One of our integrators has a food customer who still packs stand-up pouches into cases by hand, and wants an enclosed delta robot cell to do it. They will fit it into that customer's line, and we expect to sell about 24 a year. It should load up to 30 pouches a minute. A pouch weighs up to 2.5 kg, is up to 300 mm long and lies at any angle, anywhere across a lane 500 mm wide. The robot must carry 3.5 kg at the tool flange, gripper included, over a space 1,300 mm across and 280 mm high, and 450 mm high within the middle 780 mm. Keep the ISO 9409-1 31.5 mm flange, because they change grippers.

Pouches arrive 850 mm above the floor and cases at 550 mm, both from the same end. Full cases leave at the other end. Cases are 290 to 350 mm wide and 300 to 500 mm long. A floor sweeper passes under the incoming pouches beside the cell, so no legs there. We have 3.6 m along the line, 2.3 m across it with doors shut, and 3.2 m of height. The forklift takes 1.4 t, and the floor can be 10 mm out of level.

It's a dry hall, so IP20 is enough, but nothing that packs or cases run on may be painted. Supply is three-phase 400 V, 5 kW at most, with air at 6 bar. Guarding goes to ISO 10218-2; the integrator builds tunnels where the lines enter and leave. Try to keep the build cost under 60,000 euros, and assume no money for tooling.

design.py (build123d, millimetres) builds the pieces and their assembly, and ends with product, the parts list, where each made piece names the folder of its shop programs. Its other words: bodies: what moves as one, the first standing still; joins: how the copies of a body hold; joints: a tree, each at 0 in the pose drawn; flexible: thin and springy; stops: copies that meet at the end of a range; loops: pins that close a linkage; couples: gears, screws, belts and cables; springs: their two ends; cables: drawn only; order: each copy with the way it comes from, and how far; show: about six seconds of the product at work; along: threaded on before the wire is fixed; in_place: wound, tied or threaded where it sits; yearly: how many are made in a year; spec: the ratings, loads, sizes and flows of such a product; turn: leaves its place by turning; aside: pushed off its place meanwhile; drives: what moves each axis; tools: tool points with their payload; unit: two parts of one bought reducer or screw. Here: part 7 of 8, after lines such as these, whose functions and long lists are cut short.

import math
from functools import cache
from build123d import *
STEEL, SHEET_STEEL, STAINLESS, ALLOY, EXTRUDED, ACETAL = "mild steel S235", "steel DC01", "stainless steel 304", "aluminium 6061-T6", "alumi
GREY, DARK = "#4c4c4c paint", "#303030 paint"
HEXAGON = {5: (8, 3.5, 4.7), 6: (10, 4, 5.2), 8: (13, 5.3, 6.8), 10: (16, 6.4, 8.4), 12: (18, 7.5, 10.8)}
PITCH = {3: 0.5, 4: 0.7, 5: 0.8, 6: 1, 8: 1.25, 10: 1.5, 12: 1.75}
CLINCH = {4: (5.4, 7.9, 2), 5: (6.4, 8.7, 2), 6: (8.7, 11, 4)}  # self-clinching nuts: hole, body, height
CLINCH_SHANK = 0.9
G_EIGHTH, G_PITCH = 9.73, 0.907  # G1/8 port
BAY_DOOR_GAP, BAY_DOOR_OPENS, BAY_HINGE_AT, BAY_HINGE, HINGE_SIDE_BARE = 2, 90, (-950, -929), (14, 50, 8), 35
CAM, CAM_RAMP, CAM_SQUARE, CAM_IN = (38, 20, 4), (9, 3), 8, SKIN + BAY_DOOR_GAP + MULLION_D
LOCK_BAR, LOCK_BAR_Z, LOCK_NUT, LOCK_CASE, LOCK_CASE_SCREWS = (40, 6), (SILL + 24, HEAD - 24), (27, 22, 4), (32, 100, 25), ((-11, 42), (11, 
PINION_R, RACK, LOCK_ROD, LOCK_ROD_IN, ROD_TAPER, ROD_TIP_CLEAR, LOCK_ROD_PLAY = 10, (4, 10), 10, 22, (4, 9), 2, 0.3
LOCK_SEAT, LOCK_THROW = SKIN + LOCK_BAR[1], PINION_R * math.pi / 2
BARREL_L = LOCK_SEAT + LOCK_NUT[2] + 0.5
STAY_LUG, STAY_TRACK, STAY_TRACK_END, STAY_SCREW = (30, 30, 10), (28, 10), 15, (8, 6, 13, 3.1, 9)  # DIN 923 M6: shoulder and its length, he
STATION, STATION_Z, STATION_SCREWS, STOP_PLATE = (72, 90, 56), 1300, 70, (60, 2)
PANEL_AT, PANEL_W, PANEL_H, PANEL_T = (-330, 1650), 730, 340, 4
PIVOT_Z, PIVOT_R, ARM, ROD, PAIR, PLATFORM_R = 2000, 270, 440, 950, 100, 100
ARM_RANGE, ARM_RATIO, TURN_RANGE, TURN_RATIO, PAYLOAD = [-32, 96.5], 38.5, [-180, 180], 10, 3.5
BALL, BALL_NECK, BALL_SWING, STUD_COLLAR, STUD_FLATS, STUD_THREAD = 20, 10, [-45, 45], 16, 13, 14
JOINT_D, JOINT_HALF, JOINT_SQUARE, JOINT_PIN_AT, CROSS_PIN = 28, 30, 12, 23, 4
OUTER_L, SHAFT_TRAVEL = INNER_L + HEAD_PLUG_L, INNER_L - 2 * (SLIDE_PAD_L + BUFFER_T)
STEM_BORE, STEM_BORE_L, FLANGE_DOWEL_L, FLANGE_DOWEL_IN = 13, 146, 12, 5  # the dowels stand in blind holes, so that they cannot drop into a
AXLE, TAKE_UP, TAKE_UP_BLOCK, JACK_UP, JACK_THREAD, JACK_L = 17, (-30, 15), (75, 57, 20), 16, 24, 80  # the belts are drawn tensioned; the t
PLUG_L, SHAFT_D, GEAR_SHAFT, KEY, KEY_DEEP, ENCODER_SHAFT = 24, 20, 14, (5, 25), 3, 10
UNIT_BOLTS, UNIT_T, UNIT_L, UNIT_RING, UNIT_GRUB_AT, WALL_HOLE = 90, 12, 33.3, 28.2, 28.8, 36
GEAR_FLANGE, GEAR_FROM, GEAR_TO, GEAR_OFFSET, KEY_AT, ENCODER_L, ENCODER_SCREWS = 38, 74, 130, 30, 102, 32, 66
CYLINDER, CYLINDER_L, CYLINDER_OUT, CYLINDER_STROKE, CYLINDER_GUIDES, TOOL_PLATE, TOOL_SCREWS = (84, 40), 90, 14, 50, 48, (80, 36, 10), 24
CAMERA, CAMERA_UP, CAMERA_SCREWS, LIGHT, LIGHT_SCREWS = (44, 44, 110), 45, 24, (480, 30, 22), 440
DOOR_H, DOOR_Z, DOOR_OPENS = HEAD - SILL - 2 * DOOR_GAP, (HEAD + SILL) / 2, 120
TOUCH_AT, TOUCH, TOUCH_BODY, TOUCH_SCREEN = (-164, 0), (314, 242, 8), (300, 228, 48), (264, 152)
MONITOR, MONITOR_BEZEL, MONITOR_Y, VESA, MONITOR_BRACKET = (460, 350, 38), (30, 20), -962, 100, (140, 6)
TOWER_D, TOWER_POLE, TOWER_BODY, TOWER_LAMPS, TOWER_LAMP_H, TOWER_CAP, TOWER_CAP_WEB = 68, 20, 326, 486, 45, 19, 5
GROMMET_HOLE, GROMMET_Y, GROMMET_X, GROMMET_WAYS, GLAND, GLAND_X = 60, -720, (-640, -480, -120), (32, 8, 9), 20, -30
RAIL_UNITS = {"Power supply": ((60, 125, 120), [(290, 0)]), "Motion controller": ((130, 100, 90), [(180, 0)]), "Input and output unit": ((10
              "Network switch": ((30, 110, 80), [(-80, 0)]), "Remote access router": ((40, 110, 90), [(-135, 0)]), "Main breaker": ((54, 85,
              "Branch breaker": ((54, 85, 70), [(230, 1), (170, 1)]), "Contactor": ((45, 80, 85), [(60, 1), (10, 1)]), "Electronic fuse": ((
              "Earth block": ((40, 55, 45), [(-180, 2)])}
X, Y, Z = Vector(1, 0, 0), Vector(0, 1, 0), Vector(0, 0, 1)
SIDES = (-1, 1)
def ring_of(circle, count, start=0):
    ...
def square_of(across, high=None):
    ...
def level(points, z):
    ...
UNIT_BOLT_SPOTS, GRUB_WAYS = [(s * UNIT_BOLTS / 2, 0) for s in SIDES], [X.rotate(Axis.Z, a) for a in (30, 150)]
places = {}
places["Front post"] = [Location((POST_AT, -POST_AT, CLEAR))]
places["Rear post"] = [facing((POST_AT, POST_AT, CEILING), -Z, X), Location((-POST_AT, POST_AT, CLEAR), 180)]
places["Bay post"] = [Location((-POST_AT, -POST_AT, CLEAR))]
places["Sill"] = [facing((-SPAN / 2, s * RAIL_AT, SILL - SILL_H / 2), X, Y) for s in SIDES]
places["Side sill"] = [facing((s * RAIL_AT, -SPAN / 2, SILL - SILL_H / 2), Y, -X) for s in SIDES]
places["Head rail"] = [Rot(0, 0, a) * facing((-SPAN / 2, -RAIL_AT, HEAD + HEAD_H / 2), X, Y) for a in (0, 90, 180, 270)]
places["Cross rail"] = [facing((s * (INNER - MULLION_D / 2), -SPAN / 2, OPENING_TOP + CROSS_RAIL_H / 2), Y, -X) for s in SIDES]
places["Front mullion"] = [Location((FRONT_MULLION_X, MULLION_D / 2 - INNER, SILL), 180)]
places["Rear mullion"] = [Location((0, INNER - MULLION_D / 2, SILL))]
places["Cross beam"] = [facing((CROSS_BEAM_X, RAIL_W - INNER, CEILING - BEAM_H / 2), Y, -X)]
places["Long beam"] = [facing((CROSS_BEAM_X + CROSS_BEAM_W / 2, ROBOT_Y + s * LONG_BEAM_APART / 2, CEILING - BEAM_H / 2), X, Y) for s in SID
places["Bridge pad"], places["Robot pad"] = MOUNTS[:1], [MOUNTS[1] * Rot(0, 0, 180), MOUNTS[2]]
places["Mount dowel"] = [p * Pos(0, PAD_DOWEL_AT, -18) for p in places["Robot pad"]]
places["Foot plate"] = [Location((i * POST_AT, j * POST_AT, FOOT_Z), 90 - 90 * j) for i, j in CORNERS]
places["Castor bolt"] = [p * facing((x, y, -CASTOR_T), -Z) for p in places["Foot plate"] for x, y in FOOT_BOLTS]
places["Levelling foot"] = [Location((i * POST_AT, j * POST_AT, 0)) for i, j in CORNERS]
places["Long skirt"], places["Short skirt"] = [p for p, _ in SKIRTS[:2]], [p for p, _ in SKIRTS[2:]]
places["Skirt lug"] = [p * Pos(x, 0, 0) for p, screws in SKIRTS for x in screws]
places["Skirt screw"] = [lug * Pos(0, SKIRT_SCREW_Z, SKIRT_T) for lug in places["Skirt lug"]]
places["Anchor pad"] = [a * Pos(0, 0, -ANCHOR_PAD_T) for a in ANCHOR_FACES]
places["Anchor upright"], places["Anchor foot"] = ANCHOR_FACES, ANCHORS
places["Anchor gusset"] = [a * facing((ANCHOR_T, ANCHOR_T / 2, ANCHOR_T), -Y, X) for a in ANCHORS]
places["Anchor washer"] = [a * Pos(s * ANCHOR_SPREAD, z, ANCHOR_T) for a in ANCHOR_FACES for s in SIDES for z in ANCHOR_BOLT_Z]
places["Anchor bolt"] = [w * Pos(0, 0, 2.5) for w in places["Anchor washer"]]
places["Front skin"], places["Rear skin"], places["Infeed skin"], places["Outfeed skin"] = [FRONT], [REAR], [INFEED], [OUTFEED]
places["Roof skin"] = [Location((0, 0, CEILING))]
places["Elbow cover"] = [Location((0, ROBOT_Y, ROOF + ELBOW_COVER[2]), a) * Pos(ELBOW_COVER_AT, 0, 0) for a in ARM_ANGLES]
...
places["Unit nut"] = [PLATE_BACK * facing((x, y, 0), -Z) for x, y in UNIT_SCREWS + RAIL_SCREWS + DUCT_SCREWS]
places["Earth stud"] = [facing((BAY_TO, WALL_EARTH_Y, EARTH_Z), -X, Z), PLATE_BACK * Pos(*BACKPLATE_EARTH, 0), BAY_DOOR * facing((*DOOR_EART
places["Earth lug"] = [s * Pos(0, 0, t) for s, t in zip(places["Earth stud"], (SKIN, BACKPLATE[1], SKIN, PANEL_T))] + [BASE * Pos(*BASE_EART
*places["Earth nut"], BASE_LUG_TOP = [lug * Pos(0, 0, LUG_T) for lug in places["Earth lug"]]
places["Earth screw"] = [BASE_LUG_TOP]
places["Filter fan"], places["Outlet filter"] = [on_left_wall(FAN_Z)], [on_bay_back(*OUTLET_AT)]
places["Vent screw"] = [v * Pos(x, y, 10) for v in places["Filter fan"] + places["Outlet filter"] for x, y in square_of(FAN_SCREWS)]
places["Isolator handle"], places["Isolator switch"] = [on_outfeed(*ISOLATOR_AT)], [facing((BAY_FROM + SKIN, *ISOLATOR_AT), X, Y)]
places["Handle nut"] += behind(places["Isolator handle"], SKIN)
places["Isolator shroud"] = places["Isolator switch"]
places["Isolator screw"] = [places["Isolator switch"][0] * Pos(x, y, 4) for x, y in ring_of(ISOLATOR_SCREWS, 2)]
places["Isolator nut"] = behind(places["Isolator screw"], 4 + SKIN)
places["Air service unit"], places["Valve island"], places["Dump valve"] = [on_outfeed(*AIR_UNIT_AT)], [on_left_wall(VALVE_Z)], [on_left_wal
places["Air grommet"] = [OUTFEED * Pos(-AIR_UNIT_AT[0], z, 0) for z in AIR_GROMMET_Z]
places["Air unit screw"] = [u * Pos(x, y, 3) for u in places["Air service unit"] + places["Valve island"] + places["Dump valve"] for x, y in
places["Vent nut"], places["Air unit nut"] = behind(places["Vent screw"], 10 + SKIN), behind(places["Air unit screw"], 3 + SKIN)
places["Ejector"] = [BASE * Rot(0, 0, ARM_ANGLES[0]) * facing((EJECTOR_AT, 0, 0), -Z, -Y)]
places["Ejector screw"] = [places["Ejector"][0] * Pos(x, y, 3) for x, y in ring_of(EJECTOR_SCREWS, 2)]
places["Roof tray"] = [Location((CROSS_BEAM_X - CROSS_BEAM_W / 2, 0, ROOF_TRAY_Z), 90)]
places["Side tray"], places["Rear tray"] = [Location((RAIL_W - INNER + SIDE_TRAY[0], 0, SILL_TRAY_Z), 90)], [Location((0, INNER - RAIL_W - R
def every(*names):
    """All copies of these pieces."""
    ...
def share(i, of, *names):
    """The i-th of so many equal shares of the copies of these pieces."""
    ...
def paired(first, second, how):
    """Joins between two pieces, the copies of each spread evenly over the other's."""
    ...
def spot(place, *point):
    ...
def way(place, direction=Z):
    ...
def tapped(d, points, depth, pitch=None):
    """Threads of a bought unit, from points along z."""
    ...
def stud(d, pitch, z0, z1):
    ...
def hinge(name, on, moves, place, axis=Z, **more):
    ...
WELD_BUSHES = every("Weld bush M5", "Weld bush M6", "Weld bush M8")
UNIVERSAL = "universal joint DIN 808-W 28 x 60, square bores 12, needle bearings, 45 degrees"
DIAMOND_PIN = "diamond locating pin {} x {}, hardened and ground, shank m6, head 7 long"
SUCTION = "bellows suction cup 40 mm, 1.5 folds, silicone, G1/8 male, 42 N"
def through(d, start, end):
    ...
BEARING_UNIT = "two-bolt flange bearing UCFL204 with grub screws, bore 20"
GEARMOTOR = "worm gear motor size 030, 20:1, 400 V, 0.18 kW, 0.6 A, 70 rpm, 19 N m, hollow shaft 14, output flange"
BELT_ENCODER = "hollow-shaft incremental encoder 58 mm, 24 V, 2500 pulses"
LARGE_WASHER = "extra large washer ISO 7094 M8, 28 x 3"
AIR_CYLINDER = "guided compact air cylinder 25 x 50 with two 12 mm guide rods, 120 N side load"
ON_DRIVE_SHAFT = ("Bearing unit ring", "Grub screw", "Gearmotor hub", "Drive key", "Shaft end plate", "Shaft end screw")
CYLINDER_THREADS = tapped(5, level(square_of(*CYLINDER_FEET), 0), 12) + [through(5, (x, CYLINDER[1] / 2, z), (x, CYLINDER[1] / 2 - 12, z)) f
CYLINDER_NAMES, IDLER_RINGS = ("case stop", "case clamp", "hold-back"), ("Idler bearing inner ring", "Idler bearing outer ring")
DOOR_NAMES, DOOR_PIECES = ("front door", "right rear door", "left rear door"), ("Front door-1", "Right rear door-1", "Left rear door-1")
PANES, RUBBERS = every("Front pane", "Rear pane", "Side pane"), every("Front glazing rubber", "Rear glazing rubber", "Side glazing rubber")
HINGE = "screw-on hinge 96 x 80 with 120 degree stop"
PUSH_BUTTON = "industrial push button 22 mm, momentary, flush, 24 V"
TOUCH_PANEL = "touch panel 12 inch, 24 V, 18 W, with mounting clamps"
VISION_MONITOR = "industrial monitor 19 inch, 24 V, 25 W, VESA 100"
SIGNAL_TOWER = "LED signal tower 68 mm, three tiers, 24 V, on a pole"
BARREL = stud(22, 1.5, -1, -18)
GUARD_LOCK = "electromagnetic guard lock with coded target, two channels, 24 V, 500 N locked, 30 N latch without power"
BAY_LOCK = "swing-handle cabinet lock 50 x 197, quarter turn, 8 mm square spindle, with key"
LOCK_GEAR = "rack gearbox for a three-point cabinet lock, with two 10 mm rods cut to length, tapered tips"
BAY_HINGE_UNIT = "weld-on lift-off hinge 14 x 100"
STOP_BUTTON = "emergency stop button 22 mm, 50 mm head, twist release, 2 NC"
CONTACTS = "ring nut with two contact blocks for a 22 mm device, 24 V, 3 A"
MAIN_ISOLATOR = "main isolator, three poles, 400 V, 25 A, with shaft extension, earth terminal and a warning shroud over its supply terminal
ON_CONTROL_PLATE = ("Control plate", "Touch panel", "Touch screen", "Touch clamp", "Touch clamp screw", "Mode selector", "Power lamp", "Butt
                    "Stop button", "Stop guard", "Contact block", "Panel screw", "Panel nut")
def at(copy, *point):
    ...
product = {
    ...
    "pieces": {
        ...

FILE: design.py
        "Vacuum fitting": {"bought": "push-in fitting G1/8, 8 mm tube", "material": "brass", "finish": "nickel", "grams": 14, "threads": stud(G_EIGHTH, G_PITCH, 0, -6)},
        "Spindle": {"folder": "spindle", "material": "stainless steel 303", "finish": "stainless steel"},
        "Spindle circlip": {"bought": "external circlip DIN 471 15 x 1", "material": "spring steel", "finish": "blackened steel", "grams": 0.7, "flexible": True},
        "Shaft coupling": {"folder": "shaft_coupling", "material": "stainless steel 303", "finish": "stainless steel"},
        "Coupling screw": {"bought": "ISO4762 M5x16"},
        "Flange dowel": {"bought": DIAMOND_PIN.format(5, FLANGE_DOWEL_L), "material": "steel", "finish": "bright steel", "grams": 1.4},
        "Joint yoke": {"bought": UNIVERSAL, "material": "steel", "finish": "bright steel", "grams": 65},
        "Joint cross": {"bought": UNIVERSAL, "material": "steel", "finish": "bright steel", "grams": 18},
        "Joint pin": {"bought": "slotted spring pin ISO 8752 4 x 28, heavy duty, 11.24 kN", "material": "spring steel", "finish": "blackened steel", "grams": 1.6},
        "Upper head": {"folder": "upper_head", "material": "stainless steel 303", "finish": "stainless steel"},
        "Lower head": {"folder": "lower_head", "material": "stainless steel 303", "finish": "stainless steel"},
        "Upper head pin": {"bought": "slotted spring pin ISO 8752 4 x 45, heavy duty, 11.24 kN", "material": "spring steel", "finish": "blackened steel", "grams": 2.6},
        "Lower head pin": {"bought": "slotted spring pin ISO 8752 4 x 35, heavy duty, 11.24 kN", "material": "spring steel", "finish": "blackened steel", "grams": 2},
        "Outer tube": {"folder": "outer_tube", "material": EXTRUDED, "finish": "aluminium"},
        "Inner tube": {"folder": "inner_tube", "material": EXTRUDED, "finish": "aluminium"},
        "Wide pad": {"folder": "wide_pad", "material": ACETAL, "finish": "white plastic"},
        "Pad shim": {"folder": "pad_shim", "material": STAINLESS, "finish": "stainless steel"},
        "Large buffer": {"folder": "large_buffer", "material": "rubber NBR", "finish": "black rubber"},
        "Gripper stem": {"folder": "gripper_stem", "material": ALLOY, "finish": "aluminium"},
        "Pilot seal": {"bought": "ORING 17x1.5"},
        "Stem seal": {"bought": "ORING 9.5x1.5"},
        "Stem screw": {"bought": "ISO4762 M5x16"},
        "Gripper bar": {"folder": "gripper_bar", "material": ALLOY, "finish": "aluminium"},
        "Bar plug": {"bought": "ISO4026 M8x6"},
        "Bar screw": {"bought": "ISO4762 M6x40"},
        "Cup fitting": {"bought": SUCTION, "material": "brass", "finish": "nickel", "grams": 12.3, "threads": stud(G_EIGHTH, G_PITCH, 0, 7.5)},
        "Suction cup": {"bought": SUCTION, "material": "silicone rubber", "finish": "blue rubber", "grams": 6.6, "flexible": True},
        "Bearing unit housing": {"bought": BEARING_UNIT, "material": "cast iron", "finish": "green paint", "grams": 388},
        "Bearing unit ring": {"bought": BEARING_UNIT, "material": "bearing steel 100Cr6", "finish": "bright steel", "grams": 72, "threads": [through(6, *(out * d / 2 + Z * UNIT_GRUB_AT for d in (UNIT_RING, SHAFT_D))) for out in GRUB_WAYS]},
        "Grub screw": {"bought": "ISO4026 M6x5"},
        "Gear spacer": {"folder": "gear_spacer", "material": STAINLESS, "finish": "stainless steel"},
        "Gear bolt": {"bought": "ISO4017 M10x65"},
        "Bearing bolt": {"bought": "ISO4017 M10x30"},
        "Bearing nut": {"bought": "ISO4032 M10"},
        "Gearmotor case": {"bought": GEARMOTOR, "material": "aluminium", "finish": "#8a9096 paint", "grams": 5350, "threads": tapped(4, level(ring_of(ENCODER_SCREWS, 2), GEAR_TO), -10)},
        "Gearmotor hub": {"bought": GEARMOTOR, "material": "steel", "finish": "bright steel", "grams": 155},
        "Drive key": {"bought": "parallel key DIN 6885 A 5 x 5 x 25", "material": "steel C45", "finish": "bright steel", "grams": 4.7},
        "Belt encoder case": {"bought": BELT_ENCODER, "material": "aluminium", "finish": "black paint", "grams": 220},
        "Belt encoder hub": {"bought": BELT_ENCODER, "material": "stainless steel", "finish": "stainless steel", "grams": 25},
        "Encoder screw": {"bought": "ISO4762 M4x10"},
        "Shaft end plate": {"folder": "shaft_end_plate", "material": STAINLESS, "finish": "stainless steel"},
        "Shaft end screw": {"bought": "ISO4762 M5x16"},
        "Drive journal": {"folder": "drive_journal", "material": STAINLESS, "finish": "stainless steel"},
        "Plain journal": {"folder": "plain_journal", "material": STAINLESS, "finish": "stainless steel"},
        "Roller tube": {"folder": "roller_tube", "material": STAINLESS, "finish": "stainless steel"},
        "Belt side": {"folder": "belt_side", "material": STAINLESS, "finish": "stainless steel"},
        "Belt bed": {"folder": "belt_bed", "material": STAINLESS, "finish": "stainless steel"},
        "Bed tie": {"folder": "bed_tie", "material": STAINLESS, "finish": "stainless steel"},
        "Belt tray": {"folder": "belt_tray", "material": STAINLESS, "finish": "stainless steel"},
        "Eye bracket": {"folder": "eye_bracket", "material": STAINLESS, "finish": "stainless steel"},
        "Beam eye": {"bought": "through-beam photo-eye M12 x 1, 24 V, PNP, emitter and receiver", "material": "brass", "finish": "nickel", "grams": 25, "threads": stud(12, 1, -2, -45)},
        "Hood gusset": {"folder": "hood_gusset", "material": STAINLESS, "finish": "stainless steel"},
        "Tail plug": {"folder": "tail_plug", "material": ALLOY, "finish": "aluminium"},
        "Tail bearing inner ring": {"bought": "BEARING 6003"},
        "Tail bearing outer ring": {"bought": "BEARING 6003"},
        "Tail axle": {"folder": "tail_axle", "material": STAINLESS, "finish": "stainless steel"},
        "Axle spacer": {"folder": "axle_spacer", "material": STAINLESS, "finish": "stainless steel"},
        "Take-up block": {"folder": "take_up_block", "material": STAINLESS, "finish": "stainless steel"},
        "Take-up screw": {"bought": "socket set screw DIN 913 M8 x 80, flat point", "material": "stainless steel", "finish": "stainless steel", "grams": 25, "threads": stud(8, PITCH[8], 0, -JACK_L)},
        "Nip bar": {"folder": "nip_bar", "material": STAINLESS, "finish": "stainless steel"},
        "Axle screw": {"bought": "ISO7380 M8x20"},
        "Infeed belt": {"bought": "polyurethane conveyor belt 560 x 2, hot-spliced endless", "material": "TPU", "finish": "#c8c8c8 plastic", "grams": 7500, "flexible": True},
        "Stand foot": {"folder": "stand_foot", "material": STAINLESS, "finish": "stainless steel"},
        "Stand leg": {"folder": "stand_leg", "material": STAINLESS, "finish": "stainless steel"},
        "Stand bar": {"folder": "stand_bar", "material": STAINLESS, "finish": "stainless steel"},
        "Stand cleat": {"folder": "stand_cleat", "material": STAINLESS, "finish": "stainless steel"},
        "Cleat screw": {"bought": "ISO7380 M5x16"},
        "Stand washer": {"bought": LARGE_WASHER, "material": "stainless steel", "finish": "stainless steel", "grams": 13},
        "Stand bolt": {"bought": "ISO4762 M8x25"},
        "Trough": {"folder": "trough", "material": STAINLESS, "finish": "stainless steel"},
        "Near track": {"folder": "near_track", "material": STAINLESS, "finish": "stainless steel"},
        "Far track": {"folder": "far_track", "material": STAINLESS, "finish": "stainless steel"},
        "Trough end": {"folder": "trough_end", "material": STAINLESS, "finish": "stainless steel"},
        "Trough rib": {"folder": "trough_rib", "material": STAINLESS, "finish": "stainless steel"},
        "Trough bulkhead": {"folder": "trough_bulkhead", "material": STAINLESS, "finish": "stainless steel"},
        "Nip filler": {"folder": "nip_filler", "material": STAINLESS, "finish": "stainless steel"},
        "Pulley guard": {"folder": "pulley_guard", "material": STAINLESS, "finish": "stainless steel"},
        "Guard screw": {"bought": "ISO7380 M5x10"},
        "Guard nut": {"bought": "self-clinching nut M5 for stainless sheet, hardened A286", "material": "stainless steel", "finish": "stainless steel", "grams": 0.7, "threads": tapped(5, [(0, 0, -CLINCH_SHANK)], CLINCH_SHANK + CLINCH[5][2])},
        "Case plate": {"folder": "case_plate", "material": STAINLESS, "finish": "stainless steel"},
        "Case washer": {"bought": LARGE_WASHER, "material": "stainless steel", "finish": "stainless steel", "grams": 13},
        "Case bolt": {"bought": "ISO4762 M8x25"},
        "Jack plate": {"folder": "jack_plate", "material": STAINLESS, "finish": "stainless steel"},
        "Jack block": {"folder": "jack_block", "material": STAINLESS, "finish": "stainless steel"},
        "Jack bolt": {"bought": "ISO4017 M12x60"},
        "Jack nut": {"bought": "ISO4032 M12"},
        "Case shaft": {"folder": "case_shaft", "material": STAINLESS, "finish": "stainless steel"},
        "Case pulley": {"folder": "case_pulley", "material": ALLOY, "finish": "aluminium"},
        "Pulley set screw": {"bought": "ISO4026 M8x20"},
        "Case idler": {"folder": "case_idler", "material": ALLOY, "finish": "aluminium"},
        "Idler axle": {"folder": "idler_axle", "material": "stainless steel 303", "finish": "stainless steel"},
        "Idler bearing inner ring": {"bought": "BEARING 6001"},
        "Idler bearing outer ring": {"bought": "BEARING 6001"},
        "Idler fork": {"folder": "idler_fork", "material": ALLOY, "finish": "aluminium"},
        "Idler shim": {"bought": "shim ring 12 x 16 x 1", "material": "stainless steel", "finish": "stainless steel", "grams": 0.7},
        "Idler spacer": {"folder": "idler_spacer", "material": STAINLESS, "finish": "stainless steel"},
        "Idler screw": {"bought": "ISO7380 M6x16"},
        "Idler jack screw": {"bought": "ISO4017 M6x50"},
        "Case belt": {"bought": "polyurethane conveyor belt 48 x 2, spliced endless", "material": "TPU", "finish": "#5a5a5a plastic", "grams": 520, "flexible": True},
        "Guide post": {"folder": "guide_post", "material": STAINLESS, "finish": "stainless steel"},
        "Guide post screw": {"bought": "ISO4762 M8x16"},
        "Star knob": {"bought": "star knob 32, M6 x 30 stud", "material": "PA6", "finish": "grey plastic", "grams": 16, "threads": stud(6, PITCH[6], 0, 30)},
        "Near guide": {"folder": "near_guide", "material": STAINLESS, "finish": "stainless steel"},
        "Far guide": {"folder": "far_guide", "material": STAINLESS, "finish": "stainless steel"},
        "Guide rod": {"folder": "guide_rod", "material": STAINLESS, "finish": "stainless steel"},
        "Clamp plate": {"folder": "clamp_plate", "material": STAINLESS, "finish": "stainless steel"},
        "Case tray": {"folder": "case_tray", "material": STAINLESS, "finish": "stainless steel"},
        "Stop base": {"folder": "stop_base", "material": STAINLESS, "finish": "stainless steel"},
        "Cylinder body": {"bought": AIR_CYLINDER, "material": "aluminium", "finish": "aluminium", "grams": 720, "threads": CYLINDER_THREADS},
        "Cylinder rod": {"bought": AIR_CYLINDER, "material": "stainless steel", "finish": "stainless steel", "grams": 460, "threads": tapped(6, level(ring_of(TOOL_SCREWS, 2), CYLINDER_L + CYLINDER_OUT), -TOOL_PLATE[2])},
        "Cylinder screw": {"bought": "ISO7380 M5x12"},
        "Stop screw": {"bought": "ISO7380 M5x16"},
        "Stop blade": {"folder": "stop_blade", "material": STAINLESS, "finish": "stainless steel"},
        "Clamp pad": {"folder": "clamp_pad", "material": STAINLESS, "finish": "stainless steel"},
        "Pad foam": {"folder": "pad_foam", "material": "foam", "finish": "black rubber"},
        "Pusher screw": {"bought": "ISO7380 M6x12"},
        "Photo-eye": {"bought": "photo-eye M12 x 1 with background suppression, set to 100 mm, 24 V, PNP", "material": "brass", "finish": "nickel", "grams": 25, "threads": stud(12, 1, 0, -45)},
        "Eye locknut": {"bought": "ISO4035 M12x1"},
        "Left hood post": {"folder": "left_hood_post", "material": EXTRUDED, "finish": "aluminium"},
        "Right hood post": {"folder": "right_hood_post", "material": EXTRUDED, "finish": "aluminium"},
        "Hood rail": {"folder": "hood_rail", "material": EXTRUDED, "finish": "aluminium"},
        "Light rail": {"folder": "light_rail", "material": EXTRUDED, "finish": "aluminium"},
        "Hood mid rail": {"folder": "hood_mid_rail", "material": EXTRUDED, "finish": "aluminium"},
        "Camera rail": {"folder": "camera_rail", "material": EXTRUDED, "finish": "aluminium"},
        "Bridge post": {"folder": "bridge_post", "material": EXTRUDED, "finish": "aluminium"},
        "Bridge rail": {"folder": "bridge_rail", "material": EXTRUDED, "finish": "aluminium"},
        "Side rail screw": {"bought": "ISO7380 M5x20"},
        "End rail screw": {"bought": "ISO7380 M5x20"},
        "Bridge screw": {"bought": "ISO7380 M5x20"},
        "Hood side panel": {"folder": "hood_side_panel", "material": "acrylic", "finish": "#1c1c1c plastic"},
        "Hood upper panel": {"folder": "hood_upper_panel", "material": "acrylic", "finish": "#1c1c1c plastic"},
        "Hood end panel": {"folder": "hood_end_panel", "material": "acrylic", "finish": "#1c1c1c plastic"},
        "Hood top panel": {"folder": "hood_top_panel", "material": "acrylic", "finish": "#1c1c1c plastic"},
        "Lid screw": {"bought": "ISO7380 M5x12"},
        "Rail dowel": {"bought": "ISO2338 4x16"},
        "Post screw": {"bought": "ISO4762 M6x16"},
        "Camera": {"bought": "GigE vision camera with 8 mm lens, power over Ethernet, 4 W", "material": "aluminium", "finish": "black paint", "grams": 320, "threads": tapped(4, [(s * CAMERA_SCREWS / 2, 0, 0) for s in SIDES], 10)},
        "Camera screw": {"bought": "ISO4762 M4x35"},
        "Light bar": {"bought": "LED bar light 480 mm, 24 V, 18 W", "material": "aluminium", "finish": "black paint", "grams": 450},
        "Light screw": {"bought": "ISO4762 M5x16"},
        "Front door": {"folder": "front_door", "material": SHEET_STEEL, "finish": GREY},
        "Right rear door": {"folder": "right_rear_door", "material": SHEET_STEEL, "finish": GREY},
        "Left rear door": {"folder": "left_rear_door", "material": SHEET_STEEL, "finish": GREY},
        "Front pane": {"folder": "front_pane", "material": "PC", "finish": "clear"},
        "Rear pane": {"folder": "rear_pane", "material": "PC", "finish": "clear"},
        "Side pane": {"folder": "side_pane", "material": "PC", "finish": "clear"},
        "Front glazing rubber": {"bought": "self-adhesive window border 18 x 3 with lip, 3.3 m", "material": "rubber EPDM", "finish": "black rubber", "grams": 250},
        "Rear glazing rubber": {"bought": "self-adhesive window border 18 x 3 with lip, 3.6 m", "material": "rubber EPDM", "finish": "black rubber", "grams": 270},
        "Side glazing rubber": {"bought": "self-adhesive window border 18 x 3 with lip, 3.8 m", "material": "rubber EPDM", "finish": "black rubber", "grams": 290},
        "Pane stud": {"bought": "STUD M5x16"},
        "Pane nut": {"bought": "flange nut DIN 6923 M5", "material": "steel", "finish": "zinc steel", "grams": 1.8, "threads": tapped(5, [(0, 0, 0)], HEXAGON[5][2])},
        "Hinge fixed leaf": {"bought": HINGE, "material": "zinc", "finish": "#9a9a9a paint", "grams": 230},
        "Hinge moving leaf": {"bought": HINGE, "material": "zinc", "finish": "#9a9a9a paint", "grams": 190},
        "Hinge post screw": {"bought": "ISO10642 M6x20"},
        "Hinge door screw": {"bought": "ISO10642 M6x16"},
        "Hinge nut": {"bought": "CLINCH M6"},
        "Door pull": {"bought": "snap-in recessed pull 80 x 100", "material": "PA6", "finish": "#262626 plastic", "grams": 110},
        "Guard lock": {"bought": GUARD_LOCK, "material": "aluminium", "finish": "black plastic", "grams": 420},
        "Lock screw": {"bought": "ISO4762 M5x16"},
        "Target pad": {"folder": "target_pad", "material": STEEL, "finish": GREY},
        "Lock target": {"bought": GUARD_LOCK, "material": "steel", "finish": "nickel", "grams": 330},
        "Target screw": {"bought": "one-way security screw M5 x 16, button head", "material": "stainless steel", "finish": "stainless steel", "grams": 3, "threads": stud(5, PITCH[5], 0, -16)},
        "Buffer lug": {"folder": "buffer_lug", "material": STEEL, "finish": GREY},
        "Door buffer": {"bought": "rubber buffer 20 x 25 with M6 x 10 steel stud", "material": "rubber NR", "finish": "black rubber", "grams": 16, "threads": stud(6, PITCH[6], 0, -10)},
        "Bay door": {"folder": "bay_door", "material": SHEET_STEEL, "finish": GREY},
        "Door stile": {"folder": "door_stile", "material": STEEL, "finish": GREY},
        "Door rail": {"folder": "door_rail", "material": STEEL, "finish": GREY},
        "Bay seal": {"bought": "self-adhesive soft foam seal 10 x 3, 6 kPa when squeezed by a third, 5.5 m", "material": "foam", "finish": "black rubber", "grams": 15},
        "Bay hinge pin half": {"bought": BAY_HINGE_UNIT, "material": "steel", "finish": "#4c4c4c paint", "grams": 90},
        "Bay hinge socket half": {"bought": BAY_HINGE_UNIT, "material": "steel", "finish": "#4c4c4c paint", "grams": 55},
        "Door handle": {"bought": BAY_LOCK, "material": "PA6-GF30", "finish": "#8c8c8c paint", "grams": 190, "threads": stud(22, 1.5, -1, -BARREL_L)},
        "Lock spindle": {"bought": BAY_LOCK, "material": "steel", "finish": "zinc steel", "grams": 52, "threads": tapped(5, [(0, 0, 0.2 - CAM_IN - CAM[2])], 12)},
        "Lock cam": {"bought": "cam 38 x 4 with a lead-in ramp for a quarter-turn lock, square hole 8", "material": "steel", "finish": "zinc steel", "grams": 25},
        "Cam screw": {"bought": "ISO7380 M5x10"},
        "Lock bar": {"folder": "lock_bar", "material": STEEL, "finish": GREY},
        "Lock case": {"bought": LOCK_GEAR, "material": "zinc", "finish": "zinc steel", "grams": 260},
        "Lock pinion": {"bought": LOCK_GEAR, "material": "zinc", "finish": "zinc steel", "grams": 60},
        "Upper lock rod": {"bought": LOCK_GEAR, "material": "steel", "finish": "zinc steel", "grams": 510},
        "Lower lock rod": {"bought": LOCK_GEAR, "material": "steel", "finish": "zinc steel", "grams": 505},
        "Rod guide": {"bought": "screw-on guide for a 10 mm lock rod", "material": "PA6", "finish": "black plastic", "grams": 16},
        "Lock bar screw": {"bought": "ISO4762 M4x30"},
        "Keeper pad": {"folder": "keeper_pad", "material": STEEL, "finish": GREY},
        "Lock keeper": {"folder": "lock_keeper", "material": STAINLESS, "finish": "stainless steel"},
        "Keeper screw": {"bought": "ISO7380 M5x12"},
        "Stay track": {"folder": "stay_track", "material": STEEL, "finish": GREY},
        "Stay lug": {"folder": "stay_lug", "material": STEEL, "finish": GREY},
        "Stay arm": {"folder": "stay_arm", "material": STAINLESS, "finish": "stainless steel"},
        "Stay pin": {"folder": "stay_pin", "material": STAINLESS, "finish": "stainless steel"},
        "Stay screw": {"bought": "slotted shoulder screw DIN 923 M6 x 6", "material": "steel", "finish": "zinc steel", "grams": 7, "threads": stud(6, PITCH[6], 0, -STAY_SCREW[4])},
        "Handle nut": {"bought": "ring nut M22 x 1.5", "material": "steel", "finish": "zinc steel", "grams": 6, "threads": tapped(22, [(0, 0, 0)], 4, 1.5)},
        "Control plate": {"folder": "control_plate", "material": "aluminium 5052-H32", "finish": "#747474 paint"},
        "Panel screw": {"bought": "ISO7380 M5x10"},
        "Panel nut": {"bought": "CLINCH M5"},
        "Touch panel": {"bought": TOUCH_PANEL, "material": "PC-ABS", "finish": "#585858 plastic", "grams": 1900, "threads": [through(4, (s * TOUCH_BODY[0] / 2, k * 70, -PANEL_T - 10), (s * (TOUCH_BODY[0] / 2 - 10), k * 70, -PANEL_T - 10)) for s in SIDES for k in SIDES]},
        "Touch screen": {"bought": TOUCH_PANEL, "material": "glass", "finish": "#242424 plastic", "grams": 150},
        "Touch clamp": {"bought": "mounting clamp for the touch panel", "material": "steel", "finish": "zinc steel", "grams": 15},
        "Touch clamp screw": {"bought": "ISO4762 M4x16"},
        "Mode selector": {"bought": "panel selector switch 22 mm, 2 positions, maintained", "material": "PA6", "finish": "black plastic", "grams": 22, "threads": BARREL},
        "Power lamp": {"bought": "signal lamp 22 mm, LED, 24 V, white", "material": "PC", "finish": "white plastic", "grams": 16, "threads": BARREL},
        "Button bezel": {"bought": PUSH_BUTTON, "material": "zinc", "finish": "chrome", "grams": 20, "threads": BARREL},
        "Grey button": {"bought": PUSH_BUTTON, "material": "PC", "finish": "grey plastic", "grams": 2.5},
        "Green button": {"bought": PUSH_BUTTON, "material": "PC", "finish": "green plastic", "grams": 2.5},
        "Red button": {"bought": PUSH_BUTTON, "material": "PC", "finish": "red plastic", "grams": 2.5},
        "Blue button": {"bought": PUSH_BUTTON, "material": "PC", "finish": "blue plastic", "grams": 2.5},
        "Stop button": {"bought": STOP_BUTTON, "material": "PA6", "finish": "red plastic", "grams": 45, "threads": BARREL},
        "Stop guard": {"bought": "guard collar for a 22 mm emergency stop", "material": "PA6", "finish": "black plastic", "grams": 50},
        "Contact block": {"bought": CONTACTS, "material": "PA6", "finish": "grey plastic", "grams": 30, "threads": tapped(22, [(0, 0, 0)], -10, 1.5)},
        "Cell stop": {"bought": STOP_BUTTON, "material": "PA6", "finish": "red plastic", "grams": 45, "threads": BARREL},
        "Stop plate": {"bought": "yellow backing plate 60 mm for a 22 mm emergency stop", "material": "PVC", "finish": "yellow plastic", "grams": 6},
        "Stop station": {"bought": "surface box with two contact blocks for a 22 mm emergency stop, 24 V, 3 A", "material": "PC", "finish": "yellow plastic", "grams": 140, "threads": tapped(22, [(0, 0, STATION[2])], -10, 1.5)},
        "Station screw": {"bought": "ISO4762 M5x16"},
        "Release bezel": {"bought": PUSH_BUTTON, "material": "zinc", "finish": "chrome", "grams": 20, "threads": BARREL},
        "Release button": {"bought": PUSH_BUTTON, "material": "PC", "finish": "white plastic", "grams": 2.5},
        "Cell contacts": {"bought": CONTACTS, "material": "PA6", "finish": "grey plastic", "grams": 30, "threads": tapped(22, [(0, 0, 0)], -10, 1.5)},
        "Monitor bracket": {"folder": "monitor_bracket", "material": STEEL, "finish": GREY},
        "Monitor bracket screw": {"bought": "ISO4762 M8x20"},
        "Monitor": {"bought": VISION_MONITOR, "material": "aluminium", "finish": "#606060 paint", "grams": 4200, "threads": tapped(4, level(square_of(VESA), 0), 10)},
        "Monitor screen": {"bought": VISION_MONITOR, "material": "glass", "finish": "#161616 plastic", "grams": 450},
        "Monitor screw": {"bought": "ISO4762 M4x12"},
        "Tower body": {"bought": SIGNAL_TOWER, "material": "PC", "finish": "#3c3c3c plastic", "grams": 480, "threads": tapped(4, [(0, 0, TOWER_LAMPS)], -14)},
        "Green lamp": {"bought": SIGNAL_TOWER, "material": "PC", "finish": "#3c9628 plastic", "grams": 60},
        "Amber lamp": {"bought": SIGNAL_TOWER, "material": "PC", "finish": "#f0961e plastic", "grams": 60},
        "Red lamp": {"bought": SIGNAL_TOWER, "material": "PC", "finish": "#b41e1e plastic", "grams": 60},
        "Tower cap": {"bought": SIGNAL_TOWER, "material": "PC", "finish": "#3c3c3c plastic", "grams": 25},
        "Tower tie screw": {"bought": SIGNAL_TOWER, "material": "steel", "finish": "zinc steel", "grams": 15, "threads": stud(4, PITCH[4], -130, -150)},
        "Tower screw": {"bought": "ISO4762 M4x12"},
        "Tower nut": {"bought": "CLINCH M4"},
        "Roof grommet": {"bought": "rubber grommet for a 16 hole in 2 sheet", "material": "rubber EPDM", "finish": "black rubber", "grams": 1.8},
        "Post grommet": {"bought": "rubber grommet for a 16 hole in a 4 wall", "material": "rubber EPDM", "finish": "black rubber", "grams": 2},
        "Skin grommet": {"bought": "rubber grommet for a 16 hole in a 6 wall", "material": "rubber EPDM", "finish": "black rubber", "grams": 2.2},
        "Mullion grommet": {"bought": "rubber grommet for a 16 hole in a 3 wall", "material": "rubber EPDM", "finish": "black rubber", "grams": 1.9},
        "Air grommet": {"bought": "rubber grommet for a 16 hole in 2 sheet", "material": "rubber EPDM", "finish": "black rubber", "grams": 1.8},
        "Left bay wall": {"folder": "left_bay_wall", "material": SHEET_STEEL, "finish": GREY},
        "Right bay wall": {"folder": "right_bay_wall", "material": SHEET_STEEL, "finish": GREY},
        "Bay deck": {"folder": "bay_deck", "material": SHEET_STEEL, "finish": GREY},
        "Grommet": {"bought": "membrane cable entry for a 60 hole in 2 sheet, eight cables to 9 mm, IP54", "material": "rubber EPDM", "finish": "black rubber", "grams": 14},
        "Cable gland": {"bought": "cable gland M20 x 1.5, cable 7 to 13 mm, nylon, IP68", "material": "PA6", "finish": "grey plastic", "grams": 12.8, "threads": stud(GLAND, 1.5, 0, -8)},
        "Gland locknut": {"bought": "locknut M20 x 1.5, nylon", "material": "PA6", "finish": "grey plastic", "grams": 2, "threads": tapped(GLAND, [(0, 0, 0)], 6, 1.5)},
        "Bay back": {"folder": "bay_back", "material": SHEET_STEEL, "finish": GREY},
        "Backplate": {"folder": "backplate", "material": "galvanised steel DX51D", "finish": "zinc steel"},
        "Bay rail": {"folder": "bay_rail", "material": STEEL, "finish": GREY},
        "Backplate screw": {"bought": "ISO4762 M8x16"},
        "Servo drive": {"bought": "servo drive 3 x 400 V, 1.5 kW, 4.5 A, 13 A peak, separate 24 V logic and brake supply, safe torque off, safe brake output, DC bus terminals and brake chopper", "material": "PC-ABS V0", "finish": "dark grey plastic", "grams": 2100},
        "Braking resistor": {"bought": "braking resistor 100 ohm, 300 W, with a normally closed thermal switch for 24 V, 2 A", "material": "aluminium", "finish": "aluminium", "grams": 700},
        "Inverter": {"bought": "frequency inverter 3 x 400 V, 0.37 kW, 1.2 A", "material": "PC-ABS V0", "finish": "grey plastic", "grams": 1100},
        "Vision computer": {"bought": "fanless vision computer with a powered camera port, 24 V, 45 W", "material": "aluminium", "finish": "black paint", "grams": 1800},
        "Mains filter": {"bought": "three-phase EMC filter 400 V, 16 A", "material": "steel", "finish": "zinc steel", "grams": 900},
        "Mounting rail": {"bought": "top-hat rail EN 60715 35 x 7.5, 560 long", "material": "steel", "finish": "zinc steel", "grams": 190},
        "Wire duct": {"bought": "wiring duct 40 x 60, 700 long", "material": "PVC", "finish": "grey plastic", "grams": 300},
        "Power supply": {"bought": "rail power supply 3 x 400 V to 24 V, 20 A", "material": "PC-ABS V0", "finish": "grey plastic", "grams": 1300},
        "Motion controller": {"bought": "motion controller with delta kinematics, EtherCAT, 24 V", "material": "PC-ABS V0", "finish": "black plastic", "grams": 600},
        "Input and output unit": {"bought": "rail input and output unit, 16 in, 16 out, encoder counter, 24 V", "material": "PC-ABS V0", "finish": "black plastic", "grams": 350},
        "Safety relay": {"bought": "configurable safety relay, eight two-channel inputs, monitored reset, delayed outputs, lock output, 24 V", "material": "PA6 V0", "finish": "yellow plastic", "grams": 330},
        "Network switch": {"bought": "Ethernet switch, 5 ports, 24 V", "material": "PC-ABS V0", "finish": "blue plastic", "grams": 200},
        "Remote access router": {"bought": "remote access router, 24 V", "material": "PC-ABS V0", "finish": "blue plastic", "grams": 250},
        "Main breaker": {"bought": "circuit breaker, three poles, 400 V, C16", "material": "PA6 V0", "finish": "white plastic", "grams": 350},
        "Branch breaker": {"bought": "circuit breaker, three poles, 400 V, C6", "material": "PA6 V0", "finish": "white plastic", "grams": 350},
        "Electronic fuse": {"bought": "electronic fuse, 24 V, twelve channels set to 2 or 4 A", "material": "PC-ABS V0", "finish": "grey plastic", "grams": 170},
        "Contactor": {"bought": "contactor, three poles, 400 V, 18 A, 24 V coil, mirror contacts", "material": "PA6 V0", "finish": "dark grey plastic", "grams": 480},
        "Terminal row": {"bought": "row of 32 rail terminals for the 24 V circuits, 4 mm2, 32 A", "material": "PA6 V0", "finish": "grey plastic", "grams": 320},
        "Earth block": {"bought": "block of six green and yellow rail earth terminals, 4 mm2", "material": "PA6 V0", "finish": "green plastic", "grams": 130},
        "Unit screw": {"bought": "ISO4762 M5x8"},
        "Unit nut": {"bought": "CLINCH M5"},
        "Earth stud": {"bought": "STUD M5x12"},
        "Earth lug": {"bought": "crimped ring lug M5 for 4 mm2 earth wire", "material": "copper", "finish": "nickel", "grams": 1.5},
        "Earth nut": {"bought": "ISO4032 M5"},
        "Earth screw": {"bought": "ISO4762 M5x10"},
        "Filter fan": {"bought": "filter fan 120 mm, 24 V, 5 W", "material": "ABS V0", "finish": "grey plastic", "grams": 350},
        "Outlet filter": {"bought": "outlet filter 120 mm", "material": "ABS V0", "finish": "grey plastic", "grams": 90},
        "Vent screw": {"bought": "ISO4762 M4x16"},
        "Vent nut": {"bought": "CLINCH M4"},
        "Isolator handle": {"bought": "lockable handle for a main isolator, 22 mm hole", "material": "PA6", "finish": "red plastic", "grams": 70, "threads": stud(22, 1.5, -1, -16)},
        "Isolator switch": {"bought": MAIN_ISOLATOR, "material": "PA6 V0", "finish": "grey plastic", "grams": 230},
        "Isolator shroud": {"bought": MAIN_ISOLATOR, "material": "PA6 V0", "finish": "yellow plastic", "grams": 18},
        "Isolator screw": {"bought": "ISO4762 M4x10"},
        "Isolator nut": {"bought": "CLINCH M4"},
        "Air service unit": {"bought": "lockable air valve with filter-regulator, gauge and pressure switch, 10 bar", "material": "aluminium", "finish": "grey paint", "grams": 520},
        "Dump valve": {"bought": "two-channel safety dump and soft-start valve 3/2, normally vented, 24 V, with position switches, silencer and a port ahead of its seat", "material": "aluminium", "finish": "aluminium", "grams": 600},
        "Valve island": {"bought": "manifold with three solenoid valves 5/3, centre exhausted, 24 V, 2 W, speed throttles, and regulator plates: 2 bar for the stop, 1 bar for the two clamps", "material": "aluminium", "finish": "aluminium", "grams": 480},
        "Air unit screw": {"bought": "ISO4762 M5x10"},
        "Air unit nut": {"bought": "CLINCH M5"},
        "Ejector": {"bought": "multi-stage vacuum ejector with filter, non-return valve, normally open supply valve, blow-off valve and vacuum switch, 24 V", "material": "PA6", "finish": "blue plastic", "grams": 190},
        "Ejector screw": {"bought": "ISO4762 M4x10"},
    },
    "bodies": {
        "frame": ["Front post-1"],
        # A spring rides on both rods of its pair, and is listed with the first
        **{f"arm {i + 1}": share(i, 3, "Arm reducer output", "Arm hub", "Hub screw", "Hub dowel", "Hub cap", "Cap seal", "Arm tube", "Elbow", "Elbow ball") + every("Arm hose clip") * (i == 0) for i in range(3)},
        **{f"rotor {i + 1}": share(i, 3, "Arm motor rotor", "Arm reducer input", "Arm clamp screw") for i in range(3)},
        **{f"rod {k + 1}": share(k, 6, "Rod tube", "Socket", "Bearing cup", "Spring pin", "Spring roller") + every("Rod hose clip") * (k == 1) + share(k // 2, 3, "Rod spring") * (k % 2 == 0) for k in range(6)},
        "platform": every("Platform", "Platform ball", "Spindle housing", "Housing screw", "Spindle bearing outer ring", "Spindle seal", "Vacuum fitting"),
        "turn rotor": every("Turn motor rotor", "Turn reducer input", "Turn clamp screw"),
        "turn flange": every("Turn reducer output", "Shaft coupling", "Coupling screw") + ["Flange dowel-1", "Joint yoke-1", "Joint pin-1"],
        "upper cross": ["Joint cross-1"], "lower cross": ["Joint cross-2"],
        "upper shaft": every("Upper head", "Upper head pin", "Outer tube") + share(0, 2, "Wide pad", "Pad shim", "Large buffer") + ["Joint yoke-2", "Joint pin-2"],
        "lower shaft": every("Lower head", "Lower head pin", "Inner tube") + share(1, 2, "Wide pad", "Pad shim", "Large buffer") + ["Joint yoke-3", "Joint pin-3"],
        "spindle": every("Spindle", "Spindle circlip", "Spindle bearing inner ring", "Gripper stem", "Pilot seal", "Stem seal", "Stem screw", "Gripper bar", "Bar plug", "Bar screw", "Cup fitting", "Suction cup") + ["Flange dowel-2", "Flange dowel-3", "Joint yoke-4", "Joint pin-4"],
        "head roller": ["Roller tube-1", "Drive journal-1", "Plain journal-1", "Belt encoder hub-1", *share(0, 2, *ON_DRIVE_SHAFT)],
        "tail roller": ["Roller tube-2", *every("Tail plug", "Tail bearing outer ring")],

        "case shaft": every("Case shaft", "Case pulley", "Pulley set screw") + share(1, 2, *ON_DRIVE_SHAFT),
        **{f"idler {i + 1}": share(i, 2, "Case idler", "Idler bearing outer ring") for i in range(2)},
        **{name: share(i, 3, "Cylinder rod", "Pusher screw") + (share(i - 1, 2, "Clamp pad", "Pad foam") if i else every("Stop blade")) for i, name in enumerate(CYLINDER_NAMES)},
        **{name: [DOOR_PIECES[i], PANES[i], RUBBERS[i], *share(i, 5, "Pane stud", "Pane nut"), *share(i, 3, "Hinge moving leaf", "Hinge door screw", "Hinge nut", "Door pull", "Target pad", "Lock target", "Target screw")]
           for i, name in enumerate(DOOR_NAMES)},
        "bay door": every("Bay door", "Door stile", "Door rail", "Bay seal", "Bay hinge socket half", "Door handle", "Lock bar", "Lock case", "Rod guide", "Lock bar screw", "Stay lug", "Stay screw", *ON_CONTROL_PLATE)
                    + ["Handle nut-1", *share(1, 2, "Earth stud", "Earth nut"), *every("Earth lug")[2:4]],
        "bay lock": every("Lock spindle", "Lock pinion", "Lock cam", "Cam screw"),
        "upper lock rod": ["Upper lock rod-1"], "lower lock rod": ["Lower lock rod-1"], "door stay": every("Stay arm", "Stay pin"),
    },
    "joins": [
        # Frame: MIG fillet welds; skins: stitch welds from inside, outer seams dressed
        *[[rail, post, "weld"] for posts, rails in (
            (("Bay post-1", "Front post-1"), ("Sill-1", "Head rail-1")), (("Front post-1", "Rear post-1"), ("Side sill-2", "Head rail-2", "Cross rail-2")),
            (("Rear post-1", "Rear post-2"), ("Sill-2", "Head rail-3")), (("Rear post-2", "Bay post-1"), ("Side sill-1", "Head rail-4", "Cross rail-1"))) for rail in rails for post in posts],
        *[[piece, other, "weld"] for piece, others in {
            "Front mullion-1": ("Sill-1", "Head rail-1"), "Rear mullion-1": ("Sill-2", "Head rail-3"), "Cross beam-1": ("Head rail-1", "Head rail-3"),
            "Long beam-1": ("Cross beam-1", "Head rail-2"), "Long beam-2": ("Cross beam-1", "Head rail-2"), "Bridge pad-1": every("Long beam"),
            "Front skin-1": ("Front post-1", "Sill-1", "Head rail-1"), "Rear skin-1": (*every("Rear post"), "Sill-2", "Head rail-3"),
            "Infeed skin-1": ("Front post-1", "Rear post-1", "Side sill-2", "Head rail-2"),
            "Outfeed skin-1": ("Rear post-2", "Bay post-1", "Side sill-1", "Head rail-4"),
            "Roof skin-1": every("Head rail", "Elbow cover"), "Roof tray-1": ("Cross beam-1",), "Side tray-1": ("Side sill-1",), "Rear tray-1": ("Sill-2",),
            "Bay post-1": every("Bay hinge pin half"), "Sill-1": ("Stay track-1", "Keeper pad-1"), "Head rail-1": ("Keeper pad-2",)}.items() for other in others],
        *[[plate, post, "weld"] for name in ("Foot plate", "Anchor pad") for plate, post in zip(every(name), every("Front post", "Rear post", "Bay post"))],
        *[[lug, "Rear mullion-1" if k > 1 else "Front mullion-1", "weld"] for k, lug in enumerate(every("Buffer lug"))],
        *[[lug, sill, "weld"] for k, sill in enumerate(every("Sill", "Side sill")) for lug in share(k, 4, "Skirt lug")],
        *[[bush, tube, "weld"] for bush, tube in zip(WELD_BUSHES, [
            *["Front mullion-1"] * 2, *["Rear mullion-1"] * 4, *every("Long beam") * 3, *["Rear mullion-1"] * 2,
            *["Front post-1"] * 4, *["Rear post-2"] * 4, *["Rear post-1"] * 4,
            *["Side sill-1"] * 7, *["Side sill-2"] * 7, *["Front post-1"] * 2, *sorted(every("Bay rail") * 3)])],
        *paired("Robot pad", "Cross beam", "weld"), *paired("Roof box end", "Roof box", "weld"), *paired("Motor cover", "Roof box", "weld"),
        *paired("Anchor upright", "Anchor foot", "weld"), *paired("Anchor gusset", "Anchor foot", "weld"), *paired("Anchor gusset", "Anchor upright", "weld"),
        # Robot: the carbon tubes are bonded with epoxy and cure in jigs, which hold hub, balls and cups parallel and to length within 0.1. The springs' stirrups also keep the rollers on their pins, and press the cups onto their shoulders
        # Every screw, nut and ball stud on a drive or a moving link has threadlocker, the round dowels and the joints' squares retaining compound, the bar's plugs and the fittings thread sealant; none is listed
        *paired("Mount dowel", "Robot base", "press"), *paired("Bracket dowel", "Reducer bracket", "press"), *paired("Cap seal", "Arm hub", "press"),
        # An m6 shank in a reamed hole may be free, and a diamond pin must not turn: each is set in retaining compound
        *paired("Bracket diamond pin", "Reducer bracket", "glue"), *paired("Hub dowel", "Arm hub", "glue"), ["Flange dowel-1", "Shaft coupling-1", "glue"], *[[f"Flange dowel-{n}", "Gripper stem-1", "glue"] for n in (2, 3)],
        *paired("Arm motor rotor", "Arm reducer input", "clamp"), *paired("Turn motor rotor", "Turn reducer input", "clamp"),
        *paired("Arm access plug", "Arm reducer housing", "press"), *paired("Turn access plug", "Turn reducer housing", "press"),
        *paired("Arm tube", "Arm hub", "glue"), *paired("Arm tube", "Elbow", "glue"), *paired("Socket", "Rod tube", "glue"),
        *paired("Bearing cup", "Socket", "press"), *paired("Spring pin", "Socket", "press"), *paired("Spring roller", "Spring pin", "press"),
        *[[clip, "Arm tube-1", "clamp"] for clip in every("Arm hose clip")], *[[clip, "Rod tube-2", "clamp"] for clip in every("Rod hose clip")],
        *paired("Spindle bearing outer ring", "Spindle housing", "press"), *paired("Spindle bearing inner ring", "Spindle", "press"),
        *paired("Joint pin", "Joint yoke", "press"),
        *[[f"{end} head pin-1", other, "press"] for end, tube in (("Upper", "Outer"), ("Lower", "Inner")) for other in (f"{end} head-1", f"{tube} tube-1")],
        # Once picked, each shim is fixed to its wall with a film of retaining compound
        *[[copy, tube, how] for name, how in (("Wide pad", "press"), ("Pad shim", "glue")) for k, tube in enumerate(every("Outer tube", "Inner tube")) for copy in share(k, 2, name)],
        ["Large buffer-1", "Upper head-1", "glue"], ["Large buffer-2", "Inner tube-1", "glue"],
        # Conveyors: TIG welds; the tail roller's plugs are set with retaining compound
        ["Drive journal-1", "Roller tube-1", "weld"], ["Plain journal-1", "Roller tube-1", "weld"], *paired("Bed tie", "Belt bed", "weld"), *paired("Hood gusset", "Belt bed", "weld"),
        *[[side, other, "weld"] for side in every("Belt side") for other in every("Belt bed", "Bed tie")], *paired("Eye bracket", "Belt side", "weld"), ["Belt tray-1", "Belt side-2", "weld"],
        *paired("Rail dowel", "Camera rail", "press"), *paired("Pad foam", "Clamp pad", "glue"),
        *[[panel, rail, "rests"] for panel, rail in zip(every("Hood side panel", "Hood upper panel", "Hood end panel"), every("Light rail", "Hood mid rail") + every("Hood rail")[4:])],
        *paired("Stand leg", "Stand foot", "weld"), *paired("Stand leg", "Stand bar", "weld"), *paired("Stand leg", "Stand cleat", "weld"),
        *[[piece, "Trough-1", "weld"] for piece in every("Near track", "Far track", "Trough end", "Trough rib", "Trough bulkhead", "Jack plate", "Clamp plate", "Case tray", "Stop base")], *paired("Jack block", "Jack plate", "weld"), *paired("Guard nut", "Trough", "press"),
        *[[piece, track, "weld"] for filler, track in zip(every("Nip filler"), every("Near track", "Far track")) for piece in (filler, "Trough bulkhead-1")],
        *[[rod, guide, "weld"] for k, guide in enumerate(every("Near guide", "Far guide")) for rod in share(k, 2, "Guide rod")],
        *[[plug, "Roller tube-2", "glue"] for plug in every("Tail plug")], *paired("Tail bearing outer ring", "Tail plug", "press"), *paired("Tail bearing inner ring", "Tail axle", "press"),
        *paired("Idler bearing outer ring", "Case idler", "press"),
        # Doors and controls
        ["Touch screen-1", "Touch panel-1", "glue"], *paired("Panel nut", "Bay door", "press"), *paired("Tower nut", "Roof skin", "press"),
        *[[piece, "Bay door-1", "weld"] for piece in every("Door stile", "Door rail", "Lock bar", "Bay hinge socket half")], *[[rail, stile, "weld"] for rail in every("Door rail") for stile in every("Door stile")], ["Bay seal-1", "Bay door-1", "glue"],
        ["Lock bar-1", "Door stile-2", "weld"], ["Stay lug-1", "Door rail-1", "weld"], ["Stay pin-1", "Stay arm-1", "weld"],
        *[join for i, sheet in enumerate([*DOOR_PIECES, "Infeed skin-1", "Outfeed skin-1"]) for join in ([RUBBERS[i], sheet, "glue"], *[[pin, sheet, "press"] for pin in share(i, 5, "Pane stud")])],
        *[[pad, door, "weld"] for pad, door in zip(every("Target pad"), DOOR_PIECES)],
        *[[nut, door, "press"] for i, door in enumerate(DOOR_PIECES) for nut in share(i, 3, "Hinge nut")], *[[pull, door, "snap"] for pull, door in zip(every("Door pull"), DOOR_PIECES)],
        # Bay
        *[[piece, other, "weld"] for piece, others in {"Left bay wall-1": ("Bay post-1", *every("Bay deck")), "Right bay wall-1": ("Front mullion-1", *every("Bay deck")), "Bay deck-1": ("Sill-1",), "Bay deck-2": ("Head rail-1",),
                                                     "Bay back-1": every("Left bay wall", "Right bay wall", "Bay deck")}.items() for other in others],
        *[[rail, wall, "weld"] for rail in every("Bay rail") for wall in every("Left bay wall", "Right bay wall")],
        *paired("Unit nut", "Backplate", "press"), *[[earth, sheet, "press"] for earth, sheet in zip(every("Earth stud"), every("Right bay wall", "Backplate", "Bay door", "Control plate"))],
        *[[nut, sheet, "press"] for sheet, nuts in (("Left bay wall-1", share(0, 2, "Vent nut") + every("Air unit nut")[2:] + every("Isolator nut")), ("Bay back-1", share(1, 2, "Vent nut")),
                                                    ("Outfeed skin-1", every("Air unit nut")[:2])) for nut in nuts],
        *[[f"{name}-{k + 1}", f"Mounting rail-{row + 1}", "snap"] for name, (_, spots) in RAIL_UNITS.items() for k, (_, row) in enumerate(spots)],
    ],

    "joints": [
        # The arms' ranges are the controller's, which also keeps the platform inside its working space, and so the universal joints within 45 degrees and the shaft off its buffers
        *[hinge(f"arm {i + 1}", "frame", f"arm {i + 1}", p, Y, range=ARM_RANGE) for i, p in enumerate(PIVOTS)],
        *[hinge(f"rotor {i + 1}", "frame", f"rotor {i + 1}", p, Y) for i, p in enumerate(PIVOTS)],
        *[{"name": f"elbow {k + 1}", "type": "ball", "on": f"arm {k // 2 + 1}", "moves": f"rod {k + 1}", "at": spot(r), "axis": way(r, X), "range": {"tilt": BALL_SWING, "lean": BALL_SWING, "turn": [-120, 120]}} for k, r in enumerate(RODS)],
        {"name": "wrist", "type": "ball", "on": "rod 1", "moves": "platform", "at": spot(RODS[0], 0, 0, ROD), "axis": way(RODS[0], X), "range": {"tilt": BALL_SWING, "lean": BALL_SWING, "turn": [-60, 60]}},
        hinge("tool turn", "frame", "turn flange", TURN, range=TURN_RANGE), hinge("turn rotor", "frame", "turn rotor", TURN),
        hinge("upper cross", "turn flange", "upper cross", UPPER, Y, range=[-45, 45]), hinge("upper shaft", "upper cross", "upper shaft", UPPER, X, range=[-45, 45]),
        {"name": "telescope", "type": "slide", "on": "upper shaft", "moves": "lower shaft", "at": spot(OUTER, 0, 0, OUTER_L), "axis": [0, 0, -1], "range": SHAFT_STROKE},
        hinge("lower cross", "lower shaft", "lower cross", LOWER, X, range=[-45, 45]), hinge("spindle", "platform", "spindle", SPINDLE),
        hinge("infeed", "frame", "head roller", WALLS[0], -Z), hinge("tail roller", "frame", "tail roller", TAIL),
        hinge("case belts", "frame", "case shaft", WALLS[2]), hinge("idler 1", "frame", "idler 1", IDLERS[0]), hinge("idler 2", "frame", "idler 2", IDLERS[1], -Z),
        *[{"name": name, "type": "slide", "on": "frame", "moves": name, "at": spot(c, 0, 0, CYLINDER_L), "axis": way(c), "range": [0, CYLINDER_STROKE]} for name, c in zip(CYLINDER_NAMES, CYLINDERS)],
        *[hinge(name, "frame", name, HINGES[2 * i], Y, range=[0, DOOR_OPENS]) for i, name in enumerate(DOOR_NAMES)],
        hinge("bay door", "frame", "bay door", BAY_HINGES[1], -Z, range=[0, BAY_DOOR_OPENS], after={"bay lock": 90}), hinge("bay lock", "bay door", "bay lock", BAY_LATCH, -Z, range=[0, 90]),
        *[{"name": name, "type": "slide", "on": "bay door", "moves": name, "at": spot(rod, PINION_R + RACK[0] / 2, LOCK_CASE[1] / 4, -LOCK_ROD_IN), "axis": way(rod, -Y), "range": [0, LOCK_THROW]}
          for name in ("upper lock rod", "lower lock rod") for rod in places[name.capitalize()]],
        hinge("door stay", "bay door", "door stay", places["Stay arm"][0]),
    ],
    "stops": [
        {"joint": "telescope", "at": SHAFT_STROKE[0], "between": ["Large buffer-1", "Wide pad-5"]}, {"joint": "telescope", "at": SHAFT_STROKE[1], "between": ["Large buffer-2", "Wide pad-1"]},
        {"joint": "bay door", "at": 0, "between": ["Bay seal-1", "Bay post-1"]}, {"joint": "bay door", "at": BAY_DOOR_OPENS, "between": ["Stay pin-1", "Stay track-1"]},
        *[stop for i, name in enumerate(DOOR_NAMES) for stop in (
            {"joint": name, "at": 0, "between": [DOOR_PIECES[i], f"Door buffer-{2 * i + 1}"]},
            {"joint": name, "at": DOOR_OPENS, "between": [f"Hinge moving leaf-{2 * i + 1}", f"Hinge fixed leaf-{2 * i + 1}"]})],
    ],
    "loops": [
        *[{"between": [f"rod {k + 1}", "platform"], "type": "ball", "at": spot(RODS[k], 0, 0, ROD), "axis": way(RODS[k], X)} for k in range(1, 6)],
        *[{"between": ["lower cross", "spindle"], "at": spot(LOWER, 0, s * (JOINT_D / 2 - 3), 0), "axis": way(LOWER, Y)} for s in SIDES],
        {"between": ["frame", "door stay"], "type": "slot", "at": at("Stay pin-1", 0, 0, -STAY_TRACK[1] / 2), "axis": [0, 0, 1], "along": [1, 0, 0]},
    ],
    "couples": [
        *[{"follows": f"rotor {i}", "drive": f"arm {i}", "ratio": ARM_RATIO, "between": [f"Arm reducer input-{i}", f"Arm reducer output-{i}"], "unit": True} for i in (1, 2, 3)],
        {"follows": "turn rotor", "drive": "tool turn", "ratio": TURN_RATIO, "between": ["Turn reducer input-1", "Turn reducer output-1"], "unit": True},
        {"follows": "tail roller", "drive": "infeed", "between": ["Roller tube-2", "Roller tube-1"], "belt": "Infeed belt-1"},
        *[{"follows": f"idler {i}", "drive": "case belts", "between": [f"Case idler-{i}", f"Case pulley-{i}"], "belt": f"Case belt-{i}"} for i in (1, 2)],
        *[{"follows": name, "drive": "bay lock", "ratio": math.radians(PINION_R), "between": [f"{name.capitalize()}-1", "Lock pinion-1"], "unit": True} for name in ("upper lock rod", "lower lock rod")],
    ],
    "springs": [
        *[{"copy": copy, "from": [f"rod {2 * i + 1}", spot(RODS[2 * i], 0, 0, along)], "to": [f"rod {2 * i + 2}", spot(RODS[2 * i + 1], 0, 0, along)]} for copy, (i, along) in zip(every("Rod spring"), SPRING_SPOTS)],
    ],
    "drives": [
        *[{"joint": f"arm {i}", "by": [f"Arm motor stator-{i}", f"Arm motor rotor-{i}"], "rated": 135, "peak": 230, "speed": 467, "brake": True} for i in (1, 2, 3)],
        {"joint": "tool turn", "by": ["Turn motor stator-1", "Turn motor rotor-1"], "rated": 12, "peak": 32, "speed": 1800},
        *[{"joint": name, "by": [f"Gearmotor case-{i}", f"Gearmotor hub-{i}"], "rated": 19, "peak": 30, "speed": 420} for i, name in ((1, "infeed"), (2, "case belts"))],
        # The cylinders are rated at 5 and 6 bar; the stop is set to 2 bar, 76 N as it draws back, and the two clamps to 1 bar, 49 N or 5 kPa on their foam, so as not to crease an empty case
        *[{"joint": name, "by": [f"Cylinder body-{i}", f"Cylinder rod-{i}"], "rated": 245, "peak": 295, "speed": 200} for i, name in enumerate(CYLINDER_NAMES, 1)],
    ],
    "tools": [
        {"on": "Spindle-1", "at": spot(STEM), "payload_kg": PAYLOAD},
    ],
